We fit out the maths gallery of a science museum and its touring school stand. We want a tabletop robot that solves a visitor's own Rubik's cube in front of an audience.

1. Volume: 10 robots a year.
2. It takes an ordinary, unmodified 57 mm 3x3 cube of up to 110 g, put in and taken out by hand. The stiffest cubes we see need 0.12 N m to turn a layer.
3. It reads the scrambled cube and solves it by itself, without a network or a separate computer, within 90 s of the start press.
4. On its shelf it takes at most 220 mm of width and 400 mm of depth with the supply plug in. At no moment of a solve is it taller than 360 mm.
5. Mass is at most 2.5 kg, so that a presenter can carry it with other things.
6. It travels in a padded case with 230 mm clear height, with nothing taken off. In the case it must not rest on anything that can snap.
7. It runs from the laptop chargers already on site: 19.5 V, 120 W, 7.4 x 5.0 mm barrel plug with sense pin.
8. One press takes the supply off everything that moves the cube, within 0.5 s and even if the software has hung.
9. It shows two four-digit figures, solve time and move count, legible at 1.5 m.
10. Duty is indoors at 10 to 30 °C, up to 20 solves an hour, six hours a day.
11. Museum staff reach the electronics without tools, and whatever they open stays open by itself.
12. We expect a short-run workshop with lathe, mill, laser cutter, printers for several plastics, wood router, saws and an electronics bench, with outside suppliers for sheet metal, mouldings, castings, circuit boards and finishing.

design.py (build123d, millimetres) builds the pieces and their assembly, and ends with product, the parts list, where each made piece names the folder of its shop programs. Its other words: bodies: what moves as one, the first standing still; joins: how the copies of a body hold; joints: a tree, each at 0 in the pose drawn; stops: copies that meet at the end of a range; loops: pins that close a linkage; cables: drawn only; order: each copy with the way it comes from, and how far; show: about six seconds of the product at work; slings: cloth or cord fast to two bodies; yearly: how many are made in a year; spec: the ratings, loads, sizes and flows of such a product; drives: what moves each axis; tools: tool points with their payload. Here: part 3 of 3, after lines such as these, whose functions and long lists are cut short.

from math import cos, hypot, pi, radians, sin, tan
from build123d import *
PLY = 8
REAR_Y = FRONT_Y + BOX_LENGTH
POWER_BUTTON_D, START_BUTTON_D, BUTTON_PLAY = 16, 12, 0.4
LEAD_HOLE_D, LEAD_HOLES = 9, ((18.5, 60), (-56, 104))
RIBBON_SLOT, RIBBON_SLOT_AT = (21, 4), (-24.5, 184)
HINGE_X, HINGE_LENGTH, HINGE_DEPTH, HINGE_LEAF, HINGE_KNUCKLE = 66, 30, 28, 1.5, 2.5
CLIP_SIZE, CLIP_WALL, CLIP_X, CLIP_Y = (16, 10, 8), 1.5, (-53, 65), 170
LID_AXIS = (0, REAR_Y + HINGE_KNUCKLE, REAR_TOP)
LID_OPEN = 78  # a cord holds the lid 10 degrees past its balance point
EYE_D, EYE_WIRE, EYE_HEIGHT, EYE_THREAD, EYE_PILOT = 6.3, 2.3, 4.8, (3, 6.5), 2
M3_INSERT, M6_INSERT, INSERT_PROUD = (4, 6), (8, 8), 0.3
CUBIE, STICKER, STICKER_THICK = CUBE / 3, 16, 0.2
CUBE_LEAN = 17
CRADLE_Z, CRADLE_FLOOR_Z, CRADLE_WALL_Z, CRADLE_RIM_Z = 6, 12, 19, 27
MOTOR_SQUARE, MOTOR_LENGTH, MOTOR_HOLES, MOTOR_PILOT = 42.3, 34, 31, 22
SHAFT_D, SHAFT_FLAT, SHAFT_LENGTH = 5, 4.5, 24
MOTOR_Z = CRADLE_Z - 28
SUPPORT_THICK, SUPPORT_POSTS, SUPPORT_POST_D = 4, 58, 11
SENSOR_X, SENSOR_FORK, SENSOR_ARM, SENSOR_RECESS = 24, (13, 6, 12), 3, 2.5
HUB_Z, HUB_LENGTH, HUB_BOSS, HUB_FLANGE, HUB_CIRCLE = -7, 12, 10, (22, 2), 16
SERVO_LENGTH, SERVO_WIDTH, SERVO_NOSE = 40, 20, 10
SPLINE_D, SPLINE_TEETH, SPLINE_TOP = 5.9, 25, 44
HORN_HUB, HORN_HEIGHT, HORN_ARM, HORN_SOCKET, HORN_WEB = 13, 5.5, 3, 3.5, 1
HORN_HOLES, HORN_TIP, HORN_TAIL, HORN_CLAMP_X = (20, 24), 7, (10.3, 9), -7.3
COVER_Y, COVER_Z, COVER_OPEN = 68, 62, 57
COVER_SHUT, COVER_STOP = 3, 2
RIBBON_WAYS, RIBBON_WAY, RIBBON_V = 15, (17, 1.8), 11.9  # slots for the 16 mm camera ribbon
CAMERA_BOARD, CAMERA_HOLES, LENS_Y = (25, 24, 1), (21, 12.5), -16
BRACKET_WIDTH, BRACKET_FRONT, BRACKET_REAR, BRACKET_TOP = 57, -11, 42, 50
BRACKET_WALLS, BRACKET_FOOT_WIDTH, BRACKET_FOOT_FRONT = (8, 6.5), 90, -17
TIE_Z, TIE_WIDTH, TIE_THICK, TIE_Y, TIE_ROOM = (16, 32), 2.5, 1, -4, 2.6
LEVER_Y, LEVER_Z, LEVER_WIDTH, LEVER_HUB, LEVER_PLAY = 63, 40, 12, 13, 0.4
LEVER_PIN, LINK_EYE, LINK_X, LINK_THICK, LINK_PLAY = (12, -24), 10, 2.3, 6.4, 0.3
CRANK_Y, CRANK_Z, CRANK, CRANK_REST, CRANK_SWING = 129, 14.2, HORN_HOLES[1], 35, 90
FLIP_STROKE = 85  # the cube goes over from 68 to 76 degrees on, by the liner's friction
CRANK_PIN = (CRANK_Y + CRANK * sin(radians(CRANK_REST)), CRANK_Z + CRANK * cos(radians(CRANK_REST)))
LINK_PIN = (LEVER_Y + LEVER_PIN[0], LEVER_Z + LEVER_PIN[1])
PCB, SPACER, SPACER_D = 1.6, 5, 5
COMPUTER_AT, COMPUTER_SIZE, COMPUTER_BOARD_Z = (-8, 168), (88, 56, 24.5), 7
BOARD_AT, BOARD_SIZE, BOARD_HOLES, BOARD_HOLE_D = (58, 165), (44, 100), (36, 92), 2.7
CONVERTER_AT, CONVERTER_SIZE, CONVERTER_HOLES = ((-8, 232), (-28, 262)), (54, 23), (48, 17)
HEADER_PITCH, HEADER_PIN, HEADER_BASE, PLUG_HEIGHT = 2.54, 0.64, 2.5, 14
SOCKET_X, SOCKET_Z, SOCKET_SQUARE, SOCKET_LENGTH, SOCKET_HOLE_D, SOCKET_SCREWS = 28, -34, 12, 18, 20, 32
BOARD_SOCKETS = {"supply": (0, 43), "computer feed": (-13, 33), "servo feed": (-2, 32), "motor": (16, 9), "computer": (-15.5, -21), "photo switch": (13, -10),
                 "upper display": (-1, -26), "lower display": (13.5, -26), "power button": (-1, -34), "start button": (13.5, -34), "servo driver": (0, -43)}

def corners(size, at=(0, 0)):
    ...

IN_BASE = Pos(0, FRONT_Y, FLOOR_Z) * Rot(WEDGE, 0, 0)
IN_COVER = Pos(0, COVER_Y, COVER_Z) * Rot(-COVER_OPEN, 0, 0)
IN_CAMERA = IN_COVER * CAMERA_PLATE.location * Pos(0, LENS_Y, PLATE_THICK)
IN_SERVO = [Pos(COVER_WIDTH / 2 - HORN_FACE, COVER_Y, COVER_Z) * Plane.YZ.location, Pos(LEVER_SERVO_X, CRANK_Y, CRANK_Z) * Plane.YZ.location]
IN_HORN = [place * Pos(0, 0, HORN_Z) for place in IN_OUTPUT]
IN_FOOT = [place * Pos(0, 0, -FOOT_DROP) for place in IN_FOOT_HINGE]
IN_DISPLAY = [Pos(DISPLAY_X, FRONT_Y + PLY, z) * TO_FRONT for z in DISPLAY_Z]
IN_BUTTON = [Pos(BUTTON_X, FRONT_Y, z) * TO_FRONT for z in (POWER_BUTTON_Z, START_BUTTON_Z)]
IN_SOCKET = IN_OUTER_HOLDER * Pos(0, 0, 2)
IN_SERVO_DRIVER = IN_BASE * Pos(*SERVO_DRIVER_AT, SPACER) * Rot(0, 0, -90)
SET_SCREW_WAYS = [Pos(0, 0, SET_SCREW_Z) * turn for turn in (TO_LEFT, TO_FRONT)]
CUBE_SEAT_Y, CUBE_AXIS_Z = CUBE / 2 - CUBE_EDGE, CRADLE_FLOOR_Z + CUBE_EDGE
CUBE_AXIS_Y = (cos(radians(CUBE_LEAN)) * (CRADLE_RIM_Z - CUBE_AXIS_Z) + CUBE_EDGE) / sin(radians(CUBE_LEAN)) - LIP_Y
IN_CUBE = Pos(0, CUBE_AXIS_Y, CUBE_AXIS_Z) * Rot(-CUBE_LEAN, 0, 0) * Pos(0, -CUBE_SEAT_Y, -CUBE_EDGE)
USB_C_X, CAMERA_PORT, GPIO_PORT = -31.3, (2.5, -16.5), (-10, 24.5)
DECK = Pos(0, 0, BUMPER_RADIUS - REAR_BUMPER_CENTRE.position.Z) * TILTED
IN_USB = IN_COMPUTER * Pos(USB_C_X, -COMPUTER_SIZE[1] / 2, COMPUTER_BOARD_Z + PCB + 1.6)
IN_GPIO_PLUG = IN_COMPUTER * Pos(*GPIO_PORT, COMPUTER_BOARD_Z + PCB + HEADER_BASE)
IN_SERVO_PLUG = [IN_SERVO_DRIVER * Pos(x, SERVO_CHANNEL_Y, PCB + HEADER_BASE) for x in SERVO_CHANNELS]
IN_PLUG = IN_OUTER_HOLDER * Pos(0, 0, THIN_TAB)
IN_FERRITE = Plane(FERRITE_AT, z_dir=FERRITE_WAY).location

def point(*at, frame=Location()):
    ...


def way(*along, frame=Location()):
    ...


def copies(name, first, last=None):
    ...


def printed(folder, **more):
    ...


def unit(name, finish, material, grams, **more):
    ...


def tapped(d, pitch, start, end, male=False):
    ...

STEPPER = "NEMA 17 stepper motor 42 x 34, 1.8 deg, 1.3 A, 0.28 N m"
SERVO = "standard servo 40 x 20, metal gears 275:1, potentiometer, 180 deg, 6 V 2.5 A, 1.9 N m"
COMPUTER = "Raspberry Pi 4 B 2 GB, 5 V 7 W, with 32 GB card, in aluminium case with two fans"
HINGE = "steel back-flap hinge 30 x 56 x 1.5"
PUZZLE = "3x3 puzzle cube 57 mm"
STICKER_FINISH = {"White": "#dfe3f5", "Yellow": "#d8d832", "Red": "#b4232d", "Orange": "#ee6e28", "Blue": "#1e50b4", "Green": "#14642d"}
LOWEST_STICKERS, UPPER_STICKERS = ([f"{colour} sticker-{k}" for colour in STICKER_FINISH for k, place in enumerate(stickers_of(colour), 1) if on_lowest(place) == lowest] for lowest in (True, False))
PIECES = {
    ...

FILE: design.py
    "Foot": printed("foot"),
    "Foot hinge": printed("foot_hinge"),
    "Outer socket holder": printed("outer_socket_holder"),
    "Inner socket holder": printed("inner_socket_holder"),
    "Front computer holder": printed("front_computer_holder"),
    "Back computer holder": printed("back_computer_holder"),
    "Motor support": printed("motor_support", material="ASA"),  # the motor's face may reach 70 C
    "Slotted disk": printed("slotted_disk"),
    "Cradle stem": printed("cradle_stem"),
    "Cradle": printed("cradle"),
    "Cradle liner": {"folder": "cradle_liner", "material": "PTFE", "finish": "#262626 plastic"},
    "Hinge bracket": printed("hinge_bracket"),
    "Lever servo holder": printed("lever_servo_holder"),
    "Lever": printed("lever"),
    "Link": printed("link"),
    "Cover": printed("cover"),
    "Camera holder": printed("camera_holder"),
    "Ribbon sticker": {"folder": "ribbon_sticker", "material": "PET", "finish": "#8fb0c4 plastic"},
    "Driver board": {"folder": "driver_board", "material": "FR4", "finish": "green plastic"},
    "Stepper motor": unit(STEPPER, "aluminium", "steel", 212, threads=[tapped(3, 0.5, (x, y, 0), (x, y, -5.5)) for x, y in corners((MOTOR_HOLES, MOTOR_HOLES))]),
    "Stepper shaft": unit(STEPPER, "steel", "steel", 8),
    "Flange hub": unit("flange hub 22 x 12 for a 5 mm shaft", "steel", "steel", 9,
                       threads=[tapped(3, 0.5, *((Pos(0, 0, -HUB_Z) * place * Pos(0, 0, d / 2)).position for d in (HUB_BOSS, SHAFT_D))) for place in SET_SCREW_WAYS]),
    "Servo case": unit(SERVO, "black plastic", "PA6", 56),
    "Servo output": unit(SERVO, "steel", "steel", 2, threads=[tapped(3, 0.5, (0, 0, SPLINE_TOP), (0, 0, SPLINE_TOP - 5))]),
    "Servo horn": unit("aluminium clamping servo horn, 25 teeth", "#b42838 paint", "aluminium 6061-T6", 3,
                       threads=[*[tapped(3, 0.5, (x, 0, HORN_HEIGHT), (x, 0, HORN_HEIGHT - HORN_ARM)) for x in HORN_HOLES], tapped(2.5, 0.45, (HORN_CLAMP_X, -0.4, HORN_HEIGHT / 2), (HORN_CLAMP_X, -HORN_TAIL[1] / 2, HORN_HEIGHT / 2))]),
    "Camera": unit("Raspberry Pi camera module 5 MP, 3.3 V", "#35553c plastic", "FR4", 3),
    "Camera rivet": printed("camera_rivet", set=True),
    "Home photo switch": unit("slotted photo switch module 3.3 V", "black plastic", "PC", 3),
    "Display": unit("TM1637 four-digit LED display 0.36 inch, 3.3 V", "#46141c plastic", "FR4", 8, inside="#ff4650 plastic"),
    "Power button": unit("momentary metal push button 16 mm with red lamp", "stainless steel", "stainless steel 304", 14, threads=[tapped(POWER_BUTTON_D, 1, (0, 0, 0), (0, 0, -18), True)]),
    "Power button nut": unit("panel nut M16x1", "stainless steel", "brass", 2, threads=[tapped(POWER_BUTTON_D, 1, (0, 0, 0), (0, 0, 3))]),
    "Start and stop button": unit("momentary push button 12 mm", "black plastic", "PA6", 4, threads=[tapped(START_BUTTON_D, 0.75, (0, 0, 0), (0, 0, -15), True)]),
    "Start button nut": unit("panel nut M12x0.75", "zinc steel", "steel", 2, threads=[tapped(START_BUTTON_D, 0.75, (0, 0, 0), (0, 0, 3))]),
    "Power socket": unit("DC socket 7.4 x 5.0 with sense pin, 20 V 8 A", "black plastic", "PBT-GF30", 5),
    "Supply plug": unit("DC plug 7.4 x 5.0 on the lead of a 19.5 V laptop charger", "black plastic", "PVC", 8),
    "Ferrite sleeve": unit("moulded ferrite sleeve 20 x 36 on the charger's lead", "black plastic", "PVC", 25),
    "Computer case": unit(COMPUTER, "black paint", "aluminium 6061-T6", 115),
    "Computer board": unit(COMPUTER, "green plastic", "FR4", 46),
    "USB-C screw connector": unit("USB-C plug with screw terminals, 5 V 3 A", "black plastic", "PA6", 6),
    "Capacitor": unit("electrolytic capacitor 470 uF 16 V", "#20305a plastic", "aluminium", 1),
    "Computer plug": unit("socket housing 2 x 20, 2.54 mm, with crimp contacts", "black plastic", "PA6", 4),
    "Converter": unit("adjustable step-down converter module, 8 to 36 V in, 5 A", "#1e4696 plastic", "FR4", 18),
    "Servo driver": unit("PCA9685 16-channel servo driver module, 6 V", "#1e4696 plastic", "FR4", 11),
    "Servo plug": unit("servo plug, three pins at 2.54 mm", "black plastic", "PA6", 0.5),
    "Spacer": unit("nylon spacer 2.6 x 5 x 6", "white plastic", "PA6", 0.1),
    "Link sleeve": unit("brass spacer 3.1 x 4 x 7", "brass", "brass", 0.3),
    "Hinge box leaf": unit(HINGE, "zinc steel", "steel", 11),
    "Hinge lid leaf": unit(HINGE, "zinc steel", "steel", 10),
    "Stay eye": unit("screw eye 3 x 16, 4 inside", "zinc steel", "steel", 1, threads=[tapped(EYE_THREAD[0], -1, (0, 0, 0), (0, 0, -EYE_THREAD[1]), True)]),
    "Lid stay cord": unit("braided nylon cord 2 mm", "black fabric", "fabric", 0.6, flexible=True),
    "Catch strap": unit("self-adhesive loop tape 25 wide", "black fabric", "fabric", 1.2, flexible=True),
    "Catch patch": unit("self-adhesive hook tape 25 wide", "black fabric", "fabric", 0.2),
    "Rubber pad": unit("self-adhesive rubber bumper 10 x 3", "#c8ccc8 rubber", "rubber", 0.2),
    "Cable clip": unit("self-adhesive cable clip 16 x 10", "white plastic", "PA6", 0.6),
    "Cable tie": unit("cable tie 2.5 x 100", "white plastic", "PA6", 0.2, flexible=True),
    "Box screw": {"bought": "WOOD 2.5x25"},
    "Panel dowel": {"bought": "ISO2338 2.5x12"},
    **{name: {"bought": "WOOD 2.5x13"} for name in ("Support screw", "Bracket screw")},
    **{name: {"bought": "WOOD 2.5x10"} for name in ("Foot hinge screw", "Socket holder screw", "Computer holder screw", "Servo holder screw")},
    **{name: {"bought": "ISO4762 M3x10", "finish": "zinc steel"} for name in ("Servo screw", "Crank screw", "Cover horn screw")},
    **{name: {"bought": "INSERT M3x6"} for name in ("Servo insert", "Lever insert", "Stem insert")},
    "Cover insert": unit("knurled brass heat-set insert for an 8 mm hole, M6, 8 long", "brass", "brass", 1.6, threads=[tapped(6, 1, (0, 0, 0), (0, 0, -M6_INSERT[1]))]),
    **{name: {"bought": "WOOD 2.5x8"} for name in ("Box leaf screw", "Lid leaf screw")},
    "Board screw": {"bought": "TAPPING 2.2x13"},
    **{name: {"bought": "TAPPING 2.2x6.5"} for name in ("Display screw", "Photo switch screw")},
    **{name: {"bought": "ISO4762 M3x8"} for name in ("Motor screw", "Hub screw")},
    "Hub set screw": {"bought": "ISO4026 M3x4"},
    "Link screw": {"bought": "ISO4762 M3x16"},
    "Foot bolt": {"bought": "ISO4762 M3x30"},
    "Foot washer": {"bought": "ISO7089 M3"},
    "Foot wave washer": {"bought": "DIN137 M3"},
    "Foot nut": {"bought": "ISO10511 M3"},  # tightened until the foot drags with 0.15 to 0.2 N m
    "Lever bolt": {"bought": "ISO4762 M5x30"},
    "Lever nut": {"bought": "ISO7040 M5"},
    "Cover pivot bolt": {"bought": "ISO4762 M6x16"},
    "Horn centre screw": {"bought": "ISO7045 M3x4"},
    "Horn clamp screw": {"bought": "ISO4762 M2.5x8"},
    "Cube lowest layer": unit(PUZZLE, "black plastic", "ABS", 30, prop=True),
    "Cube upper layers": unit(PUZZLE, "black plastic", "ABS", 58, prop=True),
    **{f"{colour} sticker": unit(PUZZLE, f"{finish} plastic", "PVC", 0.05, prop=True) for colour, finish in STICKER_FINISH.items()},
}

RIGHT, LEFT, BACK, FORWARD, UP, DOWN = (way(*along) for along in ((1, 0, 0), (-1, 0, 0), (0, 1, 0), (0, -1, 0), (0, 0, 1), (0, 0, -1)))
ABOVE, BELOW = way(0, 0, 1, frame=IN_BASE), way(0, 0, -1, frame=IN_BASE)


def put(names, side=None, travel=30):
    return {"put": [names] if isinstance(names, str) else names, **({"from": side, "travel": travel} if side else {})}


def servo_with_horn(k):
    return [put([f"Servo case-{k}", f"Servo output-{k}"]), put(f"Servo horn-{k}", RIGHT, 10), put(f"Horn centre screw-{k}", RIGHT, 10), put(f"Horn clamp screw-{k}", way(0, 1, 0, frame=IN_HORN[k - 1]), 12)]


def moves(*legs):
    return [[length * v for v in side] for side, length in legs]


ORDER = [
    put("Bottom panel-1"),
    put([*copies("Panel dowel", 8), "Stay eye-1"], ABOVE),
    put(["Computer case-1", "Computer board-1"], ABOVE),
    put(["Front computer holder-1", "Back computer holder-1"], ABOVE),
    put(copies("Computer holder screw", 4), ABOVE),
    {"group": "usb", "steps": [put("USB-C screw connector-1"), put("Capacitor-1", ABOVE)]},
    put("@usb", LEFT),
    put(copies("Spacer", 16), ABOVE),
    put(["Driver board-1", "Converter-1", "Converter-2", "Servo driver-1"], ABOVE),
    put(copies("Board screw", 16), ABOVE),
    {"group": "rear", "steps": [put("Rear panel-1"), put("Outer socket holder-1", BACK), put(copies("Socket holder screw", 2), BACK), put("Power socket-1", FORWARD), put("Inner socket holder-1", FORWARD), put(copies("Socket holder screw", 3, 4), FORWARD)]},
    put("@rear", ABOVE),
    put(copies("Side panel", 2), ABOVE, 60),
    put(copies("Box screw", 7, 10), BACK),
    {"group": "front", "steps": [put("Front panel-1"), put(copies("Display", 2), BACK), put(copies("Display screw", 8), BACK), put(["Power button-1", "Start and stop button-1"], FORWARD, 40), put(["Power button nut-1", "Start button nut-1"], BACK), put("Catch patch-1", FORWARD)]},
    put("@front", ABOVE, 90),
    put(copies("Box screw", 6), FORWARD),
    put(copies("Lid pad", 2), UP),
    put(copies("Box screw", 11, 20), BELOW),
    put(copies("Foot hinge", 2), BELOW),
    put(copies("Foot hinge screw", 6), BELOW),
    put(copies("Foot", 2), BELOW),
    put("Foot bolt-1", LEFT, 35), put("Foot bolt-2", RIGHT, 35),
    *[put(f"{name}-{k}", side, 10) for k, side in ((1, RIGHT), (2, LEFT)) for name in ("Foot washer", "Foot wave washer", "Foot nut")],
    put(copies("Rubber pad", 6), BELOW),
    {"group": "cradle", "steps": [put("Cradle-1"), put("Cradle liner-1", UP)]},
    {"group": "stem", "steps": [put("Cradle stem-1"), put(copies("Stem insert", 4), DOWN), put("Flange hub-1", DOWN), put(copies("Hub screw", 4), DOWN), put("Slotted disk-1", DOWN)]},
    {"group": "motor", "steps": [put(["Stepper motor-1", "Stepper shaft-1"]), put("Motor support-1", UP), put(copies("Motor screw", 4), UP), put("@stem", UP), put("Hub set screw-1", LEFT, 40), put("Hub set screw-2", FORWARD, 40),
                                 put("Home photo switch-1", RIGHT), put(copies("Photo switch screw", 2), RIGHT)]},
    {"group": "lever", "steps": [put("Lever-1"), put("Lever insert-1", RIGHT, 10), put("Link-1", RIGHT), put(copies("Link sleeve", 2), RIGHT), put("Link screw-1", RIGHT)]},
    {"group": "bracket", "steps": [put("Hinge bracket-1"), put(copies("Servo insert", 3), RIGHT), put("@lever", DOWN, 60), put("Lever bolt-1", RIGHT, 50), put("Lever nut-1", LEFT)]},
    {"group": "holder", "steps": [put("Lever servo holder-1"), put(copies("Servo insert", 4, 6), RIGHT)]},
    {"group": "lever servo", "steps": [*servo_with_horn(2), put("@holder", DOWN), put(copies("Servo screw", 4, 6), RIGHT)]},
    {"group": "camera", "steps": [put("Camera holder-1"), put("Camera-1", way(0, 0, 1, frame=IN_CAMERA)), put(copies("Camera rivet", 4), way(0, 0, 1, frame=IN_CAMERA))]},
    {"group": "cover servo", "steps": servo_with_horn(1)},
    {"group": "cover", "steps": [put("Cover-1"), put("Cover insert-1", LEFT, 12), put("@camera", way(0, 0, 1, frame=IN_COVER), 45), put("Ribbon sticker-1", way(0, 0, -1, frame=IN_COVER), 50),
                                 {"put": ["@cover servo"], "path": moves((LEFT, 8), (BACK, 70))}, put("Cover horn screw-1", RIGHT)]},
    {"group": "deck", "steps": [
        put("Lid-1"), put(["Hinge box leaf-1", "Hinge lid leaf-1"], DOWN), put(["Hinge box leaf-2", "Hinge lid leaf-2"], DOWN), put([*copies("Lid leaf screw", 4), *copies("Cable clip", 2), "Stay eye-2"], DOWN),
        put("@motor", DOWN, 40), put(copies("Support screw", 4), DOWN),
        put("@bracket", UP), put(copies("Bracket screw", 6), UP, 80),
        put("@cradle", UP, 80),
        put("@lever servo", LEFT, 60), put(copies("Servo holder screw", 3), UP, 40), put("Crank screw-1", RIGHT),
        put("@cover", UP, 80), put(copies("Servo screw", 3), RIGHT), put("Cover pivot bolt-1", LEFT),
        {"put": copies("Cable tie", 2), "in_place": "tied"}]},
    # The servos' plugs hang on their leads, and go in with the lid hinged on and open
    put(["Computer plug-1", *copies("Servo plug", 2)], ABOVE, 100),
    put("@deck", UP, 70),
    put(copies("Box leaf screw", 4), BACK),
    {"put": ["Lid stay cord-1"], "in_place": "tied"},
    put("Catch strap-1", way(0, -0.7071, 0.7071)),
    put("Supply plug-1", BACK),
    put("Ferrite sleeve-1", BACK),  # it comes moulded on the charger's lead
    {"put": ["Cube lowest layer-1", "Cube upper layers-1", *LOWEST_STICKERS, *UPPER_STICKERS], "path": moves((UP, 17), (FORWARD, 100))},
]

BODIES = {
    "box": ["Bottom panel-1"],
    "left foot": ["Foot-1", "Rubber pad-5"],
    "right foot": ["Foot-2", "Rubber pad-6"],
    "lid": ["Lid-1", "Catch strap-1", *copies("Hinge lid leaf", 2), *copies("Lid leaf screw", 4), *copies("Cable clip", 2), "Motor support-1", *copies("Support screw", 4), "Stepper motor-1", *copies("Motor screw", 4), "Home photo switch-1", *copies("Photo switch screw", 2), "Stay eye-2", "Hinge bracket-1",
            *copies("Bracket screw", 6), *copies("Cable tie", 2), "Lever servo holder-1", *copies("Servo holder screw", 3), *copies("Servo case", 2), *copies("Servo insert", 6), *copies("Servo screw", 6), "Lever bolt-1", "Lever nut-1"],
    "cradle": ["Cradle-1", "Cradle liner-1", "Cradle stem-1", "Slotted disk-1", "Stepper shaft-1", "Flange hub-1", *copies("Hub set screw", 2), *copies("Hub screw", 4), *copies("Stem insert", 4)],
    "cover": ["Cover-1", "Servo output-1", "Servo horn-1", "Horn centre screw-1", "Horn clamp screw-1", "Cover horn screw-1", "Cover insert-1", "Cover pivot bolt-1", "Ribbon sticker-1", "Camera holder-1", "Camera-1", *copies("Camera rivet", 4)],
    "crank": ["Servo output-2", "Servo horn-2", "Horn centre screw-2", "Horn clamp screw-2", "Link sleeve-2", "Crank screw-1"],
    "link": ["Link-1"],
    "lever": ["Lever-1", "Lever insert-1", "Link sleeve-1", "Link screw-1"],
    "cube": ["Cube lowest layer-1", *LOWEST_STICKERS],
    "cube top": ["Cube upper layers-1", *UPPER_STICKERS],
}

JOINS = [
    *[[keyed, "Cradle stem-1", "glue"] for keyed in ("Cradle-1", "Slotted disk-1")],  # keyed by ribs and glued, because prints scatter too much for a sure press fit
    ["Cradle liner-1", "Cradle-1", "glue"],  # the film is sold with an etched, self-adhesive back
    *[[dowel, "Bottom panel-1", "press"] for dowel in copies("Panel dowel", 8)],
    *[["Lid stay cord-1", eye, "tie"] for eye in copies("Stay eye", 2)],
    *[[f"Servo horn-{k}", f"Servo output-{k}", "clamp"] for k in (1, 2)],
    *[[insert, piece, "press"] for insert, piece in zip(copies("Servo insert", 6), ["Hinge bracket-1"] * 3 + ["Lever servo holder-1"] * 3)],
    ["Lever insert-1", "Lever-1", "press"], ["Cover insert-1", "Cover-1", "press"], *[[insert, "Cradle stem-1", "press"] for insert in copies("Stem insert", 4)],
    ["Camera holder-1", "Cover-1", "snap"], ["Ribbon sticker-1", "Cover-1", "glue"],
    *[[rivet, held, "stake"] for rivet in copies("Camera rivet", 4) for held in ("Camera-1", "Camera holder-1")],
    *[[tie, "Hinge bracket-1", "tie"] for tie in copies("Cable tie", 2)],
    *[[pad, "Front panel-1", "glue"] for pad in copies("Lid pad", 2)], *[[clip, "Lid-1", "glue"] for clip in copies("Cable clip", 2)],
    ["Catch strap-1", "Lid-1", "glue"], ["Catch patch-1", "Front panel-1", "glue"],  # the strap peels off the patch by hand
    *[[pad, under, "glue"] for pad, under in zip(copies("Rubber pad", 6), ["Bottom panel-1"] * 2 + copies("Foot hinge", 2) + copies("Foot", 2))],
    # Plugs are held by their sprung contacts, and pull out by hand
    ["Supply plug-1", "Power socket-1", "press"], ["USB-C screw connector-1", "Computer board-1", "press"], ["Capacitor-1", "USB-C screw connector-1", "solder"],
    ["Computer plug-1", "Computer board-1", "press"], *[[plug, "Servo driver-1", "press"] for plug in copies("Servo plug", 2)],
]

CUBE_SETTLES = CUBE_SEAT_Y - CUBE_AXIS_Y
SEATED = {"cube.slide": CUBE_SETTLES, "cube.turn": CUBE_LEAN}
FLIPPED = {"cube.slide": CUBE_SETTLES - 2 * CUBE_SEAT_Y, "cube.turn": CUBE_LEAN - 90}
JOINTS = [
    {"name": "lid", "type": "hinge", "on": "box", "moves": "lid", "at": point(HINGE_X, *LID_AXIS[1:]), "axis": LEFT, "range": [0, LID_OPEN], "holds_by": "hand"},
    *[{"name": name, "type": "hinge", "on": "box", "moves": name, "at": point(0, 0, 0, frame=place), "axis": RIGHT, "range": [0, 90], "lifted": True, "holds_by": [f"Foot-{k}", f"Foot hinge-{k}"]}
      for k, name, place in zip((1, 2), ("left foot", "right foot"), IN_FOOT)],
    {"name": "cradle", "type": "hinge", "on": "lid", "moves": "cradle", "at": point(0, 0, MOTOR_Z), "axis": UP, "after": SEATED},
    # Both servos can turn 180 degrees; the program keeps them within these ranges
    {"name": "cover", "type": "hinge", "on": "lid", "moves": "cover", "at": point(0, COVER_Y, COVER_Z), "axis": LEFT, "range": [COVER_STOP - COVER_OPEN, 90 - COVER_OPEN], "after": SEATED},
    {"name": "lever servo", "type": "hinge", "on": "lid", "moves": "crank", "at": point(0, CRANK_Y, CRANK_Z), "axis": RIGHT, "range": [0, CRANK_SWING], "after": {"lid": 0, **SEATED}},
    {"name": "link", "type": "hinge", "on": "crank", "moves": "link", "at": point(LINK_X + LINK_THICK / 2, *CRANK_PIN), "axis": RIGHT},
    {"name": "lever", "type": "hinge", "on": "lid", "moves": "lever", "at": point(0, LEVER_Y, LEVER_Z), "axis": LEFT},
    {"name": "cube", "type": "turn-slide", "on": "cradle", "moves": "cube", "at": point(0, CUBE_AXIS_Y, CUBE_AXIS_Z), "axis": BACK, "about": RIGHT,
     "range": {move: [FLIPPED[f"cube.{move}"], SEATED[f"cube.{move}"]] for move in ("slide", "turn")}, "holds_by": "load"},
    {"name": "layer", "type": "hinge", "on": "cube", "moves": "cube top", "at": point(0, 0, CUBIE, frame=IN_CUBE), "axis": way(0, 0, 1, frame=IN_CUBE), "holds_by": ["Cube lowest layer-1", "Cube upper layers-1"]},
]


def tumble(seconds, *steps):
    """Steps of the cube: its lean, the place of its edge on the cradle's floor, and the lever servo's angle."""
    return [{"move": {"cube.turn": CUBE_LEAN - lean, "cube.slide": edge - CUBE_AXIS_Y, "lever servo": crank, "lid": 0}, "seconds": seconds, "steady": True} for lean, edge, crank in steps]


SHOW = [
    *tumble(0.12, (13, 25.1, 0), (10, 25.8, 0), (0, CUBE_SEAT_Y, 0)),
    {"move": {"cover": COVER_SHUT - COVER_OPEN}, "seconds": 0.7},
    {"move": {"cradle": 180, "layer": -180}, "seconds": 1.2},
    {"move": {"cover": 10}, "seconds": 0.7},
    *tumble(0.12, (0, CUBE_SEAT_Y, 20), (10, 25.8, 37), (14, 25, 42), (33, 21, 57), (45, 17.3, 66), (55, 12.8, 73.5), (61, 8.8, 79), (64, 6.3, FLIP_STROKE)),
    *tumble(0.1, (65, 5.2, 78), (68, 0, 66), (73, -12, 42), (77, -25.1, 18), (80, -25.8, 10), (90, -CUBE_SEAT_Y, 0)),
    {"move": {"cradle": 270, "cover": 0}, "seconds": 0.8},
    {"light": True, "seconds": 0.6},
]

WORLD, ON_DECK = DECK.inverse(), Location()


def lead(d, finish, *legs, aside=Vector()):
    """A cable of straight runs and round bends. A leg is a body, a frame and the corners that lie in it."""
    marks = [(body, Vector(point(*at, frame=frame)) + aside) for body, frame, *places in legs for at in places]
    runs = [b - a for (_, a), (_, b) in zip(marks, marks[1:])]
    through = [(*marks[0], runs[0])]
    for (body, corner), before, after in zip(marks[1:], runs, runs[1:]):
        cut = min(max(3.3 * d, 7) * tan(radians(before.get_angle(after) / 2)) + 1, 0.49 * before.length * (1 + (before is runs[0])), 0.49 * after.length * (1 + (after is runs[-1])))
        through += [(body, corner - before.normalized() * cut, before), (body, corner + after.normalized() * cut, after)]
    through.append((*marks[-1], runs[-1]))
    return {"d": d, "finish": finish, "through": [[body, [round(v, 2) for v in at], [round(v, 4) for v in along.normalized()]] for body, at, along in through]}


def loom(d, colours, *legs):
    """Single cores that run side by side."""
    bundle = Plane((0, 0, 0), x_dir=(1, -1, 0), z_dir=(1, 1, 1)).location
    reach = 0.6 * d / sin(radians(180 / len(colours)))
    return [lead(d, f"{CORE[colour]} plastic", *legs, aside=reach * Vector(way(1, 0, 0, frame=bundle * Rot(0, 0, 360 * k / len(colours))))) for k, colour in enumerate(colours)]


def board_socket(name, high):
    """The rise of a lead from its socket on the driver board."""
    x, y = (a + b for a, b in zip(BOARD_AT, BOARD_SOCKETS[name]))
    return (x, y, SPACER + PCB), (x, y, high)


def converter_end(k, side, out=0):
    return CONVERTER_AT[k][0] + side * (CONVERTER_SIZE[0] / 2 + out), CONVERTER_AT[k][1], SPACER + PCB + 3.5


UNDER_LID = -PLY - CLIP_SIZE[2] / 2


def past_hinge(x):
    """Along the lid to its rear edge, then down and forward in a loop that lets the lid open."""
    return ("lid", ON_DECK, (x, 150, UNDER_LID), (x, REAR_Y - 14, UNDER_LID)), ("box", IN_BASE, (x, 278, 22), (x, 235, 24))


def ribbon_strand(x):
    slot = RIBBON_SLOT_AT[0] + x
    return lead(1, "#b9c6cf plastic", ("cover", IN_CAMERA, (x, 6, CAMERA_BOARD[2] + 1.3), (x, 19, CAMERA_BOARD[2] + 1.3)), ("cover", IN_COVER, (x, -116, RIBBON_V), (x, -25, RIBBON_V)),
                ("lid", ON_DECK, (x - 2, 112, 82), (x - 5, 158, 84), (x - 12, 168, 48), (slot, RIBBON_SLOT_AT[1], 14), (slot, RIBBON_SLOT_AT[1], -18)),
                ("box", IN_BASE, (slot, 272, 24), (slot, 225, 34), (slot, COMPUTER_AT[1] - CAMERA_PORT[0], 36), (slot, COMPUTER_AT[1] - CAMERA_PORT[0], COMPUTER_BOARD_Z + PCB + 2)))


GROMMET, MOTOR_PORT_Z, SENSOR_PORT_Z = (-SERVO_NOSE - 2, 0, 4), MOTOR_Z - MOTOR_LENGTH + 4, MOTOR_Z + SUPPORT_THICK + 5
TIED_X = BRACKET_WIDTH / 2 - BRACKET_WALLS[1] - TIE_ROOM / 2
CORE = {"red": "#b42020", "black": "#1c1c1c", "blue": "#2850b4", "green": "#28823c", "yellow": "#dcc832", "brown": "#6e4628", "orange": "#e6872d", "white": "#e6e6e6"}
POWER, SERVO_LEAD, DISPLAY_LEAD = ("red", "black"), ("brown", "red", "orange"), ("yellow", "green", "red", "black")

# Rails: 19.5 V, 6 A from the charger, by socket and supply lead to the driver board, whose 5 A fuse feeds converter 1 and the drive switch.
#   19.5 V, 3 A from the drive switch, a MOSFET on the driver board, to the DRV8825 and converter 2.
#   5.1 V, 3 A from converter 1, by the USB-C screw connector to the computer and its fans.
#   6 V, 5 A from converter 2 to the servo driver's terminal.
#   3.3 V, 1 mA from the driver board's own regulator to its stop latch.
#   3.3 V, 0.3 A from the computer, by the computer lead and the driver board to displays.
# Stepper: DRV8825 set to 1.3 A, motor lead. Cover and lever servos with their potentiometers: two PCA9685 channels, their own leads.
# Either button clears a latch on the driver board, which opens the drive switch whatever the program does: stepper and both servos lose their supply.
#   The program sets the latch with an edge after a start press, and pulls the button's line low after each solve, so that the stepper cools.
#   The power button also wakes the computer by GPIO3.
# Camera: the computer's camera port, flat cable.
CABLES = [
    lead(5, "black rubber", ("box", IN_PLUG, (0, 0, 28), (0, 0, 48)), ("box", IN_FERRITE, (0, 0, -40), (0, 0, 28)), ("box", WORLD, (146, 186, 2.5), (178, 168, 2.5), (202, 115, 2.5), (240, 72, 2.5))),
    *loom(1.8, (*POWER, "blue"), ("box", IN_BASE, *board_socket("supply", 32), (SOCKET_X, 245, 28)), ("box", IN_SOCKET, (0, 0, -SOCKET_LENGTH - 6))),
    *loom(1.6, POWER, ("box", IN_BASE, *board_socket("computer feed", 28), converter_end(0, 1, 26), converter_end(0, 1))),
    *loom(1.8, POWER, ("box", IN_BASE, *board_socket("servo feed", 30), (46, 228, 22), converter_end(1, 1, 22), converter_end(1, 1))),
    *loom(1.8, POWER, ("box", IN_BASE, converter_end(0, -1), converter_end(0, -1, 41)), ("box", IN_USB, (0, -40, 0), (0, -26, 0))),
    *loom(1.8, POWER, ("box", IN_BASE, converter_end(1, -1), converter_end(1, -1, 18), (-70, 238, 30), (-43, 185, 34), (-41, 160, 20)), ("box", IN_SERVO_DRIVER, (0, 24, PCB + 3.5), (0, 12, PCB + 3.5))),
    lead(4, "#8c8c8c plastic", ("box", IN_GPIO_PLUG, (0, 0, PLUG_HEIGHT), (0, 0, PLUG_HEIGHT + 20)), ("box", IN_BASE, *board_socket("computer", 45)[::-1])),
    *loom(1, (*POWER, "white", "yellow", "green"), ("box", IN_BASE, *board_socket("servo driver", 36)), ("box", IN_SERVO_DRIVER, (27.75, 0, 31), (27.75, 0, PCB + 2))),
    *loom(1, DISPLAY_LEAD, ("box", IN_BASE, *board_socket("upper display", 48)), ("box", IN_DISPLAY[0], (17, 0, -35), (17, 0, -PCB - 2))),
    *loom(1, DISPLAY_LEAD, ("box", IN_BASE, *board_socket("lower display", 38)), ("box", IN_DISPLAY[1], (17, 0, -35), (17, 0, -PCB - 2))),
    *loom(1, (*POWER, "white", "black"), ("box", IN_BASE, *board_socket("power button", 30), (52, 100, 28), (45, 62, 3), (-50, 62, 3)), ("box", IN_BUTTON[0], (0, 0, -48), (0, 0, -32))),
    *loom(1, ("white", "black"), ("box", IN_BASE, *board_socket("start button", 26), (71.5, 105, 24), (66, 52, 3), (-40, 52, 3)), ("box", IN_BUTTON[1], (0, 0, -40), (0, 0, -26))),
    *loom(1.3, (*POWER, "green", "blue"), ("lid", ON_DECK, (0, MOTOR_SQUARE / 2 + 1, MOTOR_PORT_Z), (0, 33, MOTOR_PORT_Z), (0, 40, -28), (40, 80, UNDER_LID)), *past_hinge(CLIP_X[1] - 3), ("box", IN_BASE, *board_socket("motor", 32)[::-1])),
    *loom(1, (*POWER, "yellow"), ("lid", ON_DECK, (SENSOR_X + SENSOR_FORK[0] + 3, 0, SENSOR_PORT_Z), (CLIP_X[1] + 3, 0, SENSOR_PORT_Z)), *past_hinge(CLIP_X[1] + 3), ("box", IN_BASE, (69, 195, 42), *board_socket("photo switch", 42)[::-1])),
    *loom(1, SERVO_LEAD, ("lid", IN_SERVO[0], GROMMET, (-21, 0, GROMMET[2])), ("lid", ON_DECK, (TIED_X, COVER_Y - 21, COVER_Z), (TIED_X, LEAD_HOLES[0][1], 42), (TIED_X, LEAD_HOLES[0][1], UNDER_LID), (TIED_X, 85, UNDER_LID)),
         *past_hinge(-50), ("box", IN_SERVO_PLUG[0], (0, 0, 38), (0, 0, PLUG_HEIGHT))),
    *loom(1, SERVO_LEAD, ("lid", IN_SERVO[1], GROMMET, (LEAD_HOLES[1][1] - CRANK_Y, 0, GROMMET[2])), ("lid", ON_DECK, (*LEAD_HOLES[1], CRANK_Z), (*LEAD_HOLES[1], UNDER_LID)),
         *past_hinge(LEAD_HOLES[1][0]), ("box", IN_SERVO_PLUG[1], (0, 0, 32), (0, 0, PLUG_HEIGHT))),
    *[ribbon_strand(k - (RIBBON_WAYS - 1) / 2) for k in range(RIBBON_WAYS)],
]

product = {
    "name": "Rubik's cube solver robot",
    "yearly": 10,
    "pieces": PIECES,
    "bodies": BODIES,
    "joins": JOINS,
    "joints": JOINTS,
    "loops": [{"between": ["link", "lever"], "at": point(LINK_X + LINK_THICK / 2, *LINK_PIN), "axis": RIGHT}],
    "stops": [{"joint": "lid", "at": 0, "between": ["Lid-1", "Lid pad-1"]}, {"joint": "cover", "at": COVER_STOP - COVER_OPEN, "between": ["Cover-1", "Hinge bracket-1"]},
              *[{"joint": name, "at": at, "between": [f"Foot-{k}", stop]} for k, name in ((1, "left foot"), (2, "right foot")) for at, stop in ((0, f"Foot hinge-{k}"), (90, "Bottom panel-1"))]],
    "slings": [["Lid stay cord-1", "box", "lid"]],
    "drives": [{"joint": "cradle", "by": ["Stepper motor-1", "Stepper shaft-1"], "rated": 0.2, "peak": 0.28, "speed": 450},
               {"joint": "cover", "by": ["Servo case-1", "Servo output-1"], "rated": 0.6, "peak": 1.9, "speed": 350},
               {"joint": "lever servo", "by": ["Servo case-2", "Servo output-2"], "rated": 0.6, "peak": 1.9, "speed": 350}],
    "tools": [{"on": "Cradle-1", "at": point(0, 0, CRADLE_FLOOR_Z), "payload_kg": 0.11}],
    "cables": CABLES,
    "order": ORDER,
    "show": SHOW,
    "spec": {"grams": 1950, "volts": 19.5, "watts": 30, "mates": [["Motor support-1", "NEMA 17"]]},
}
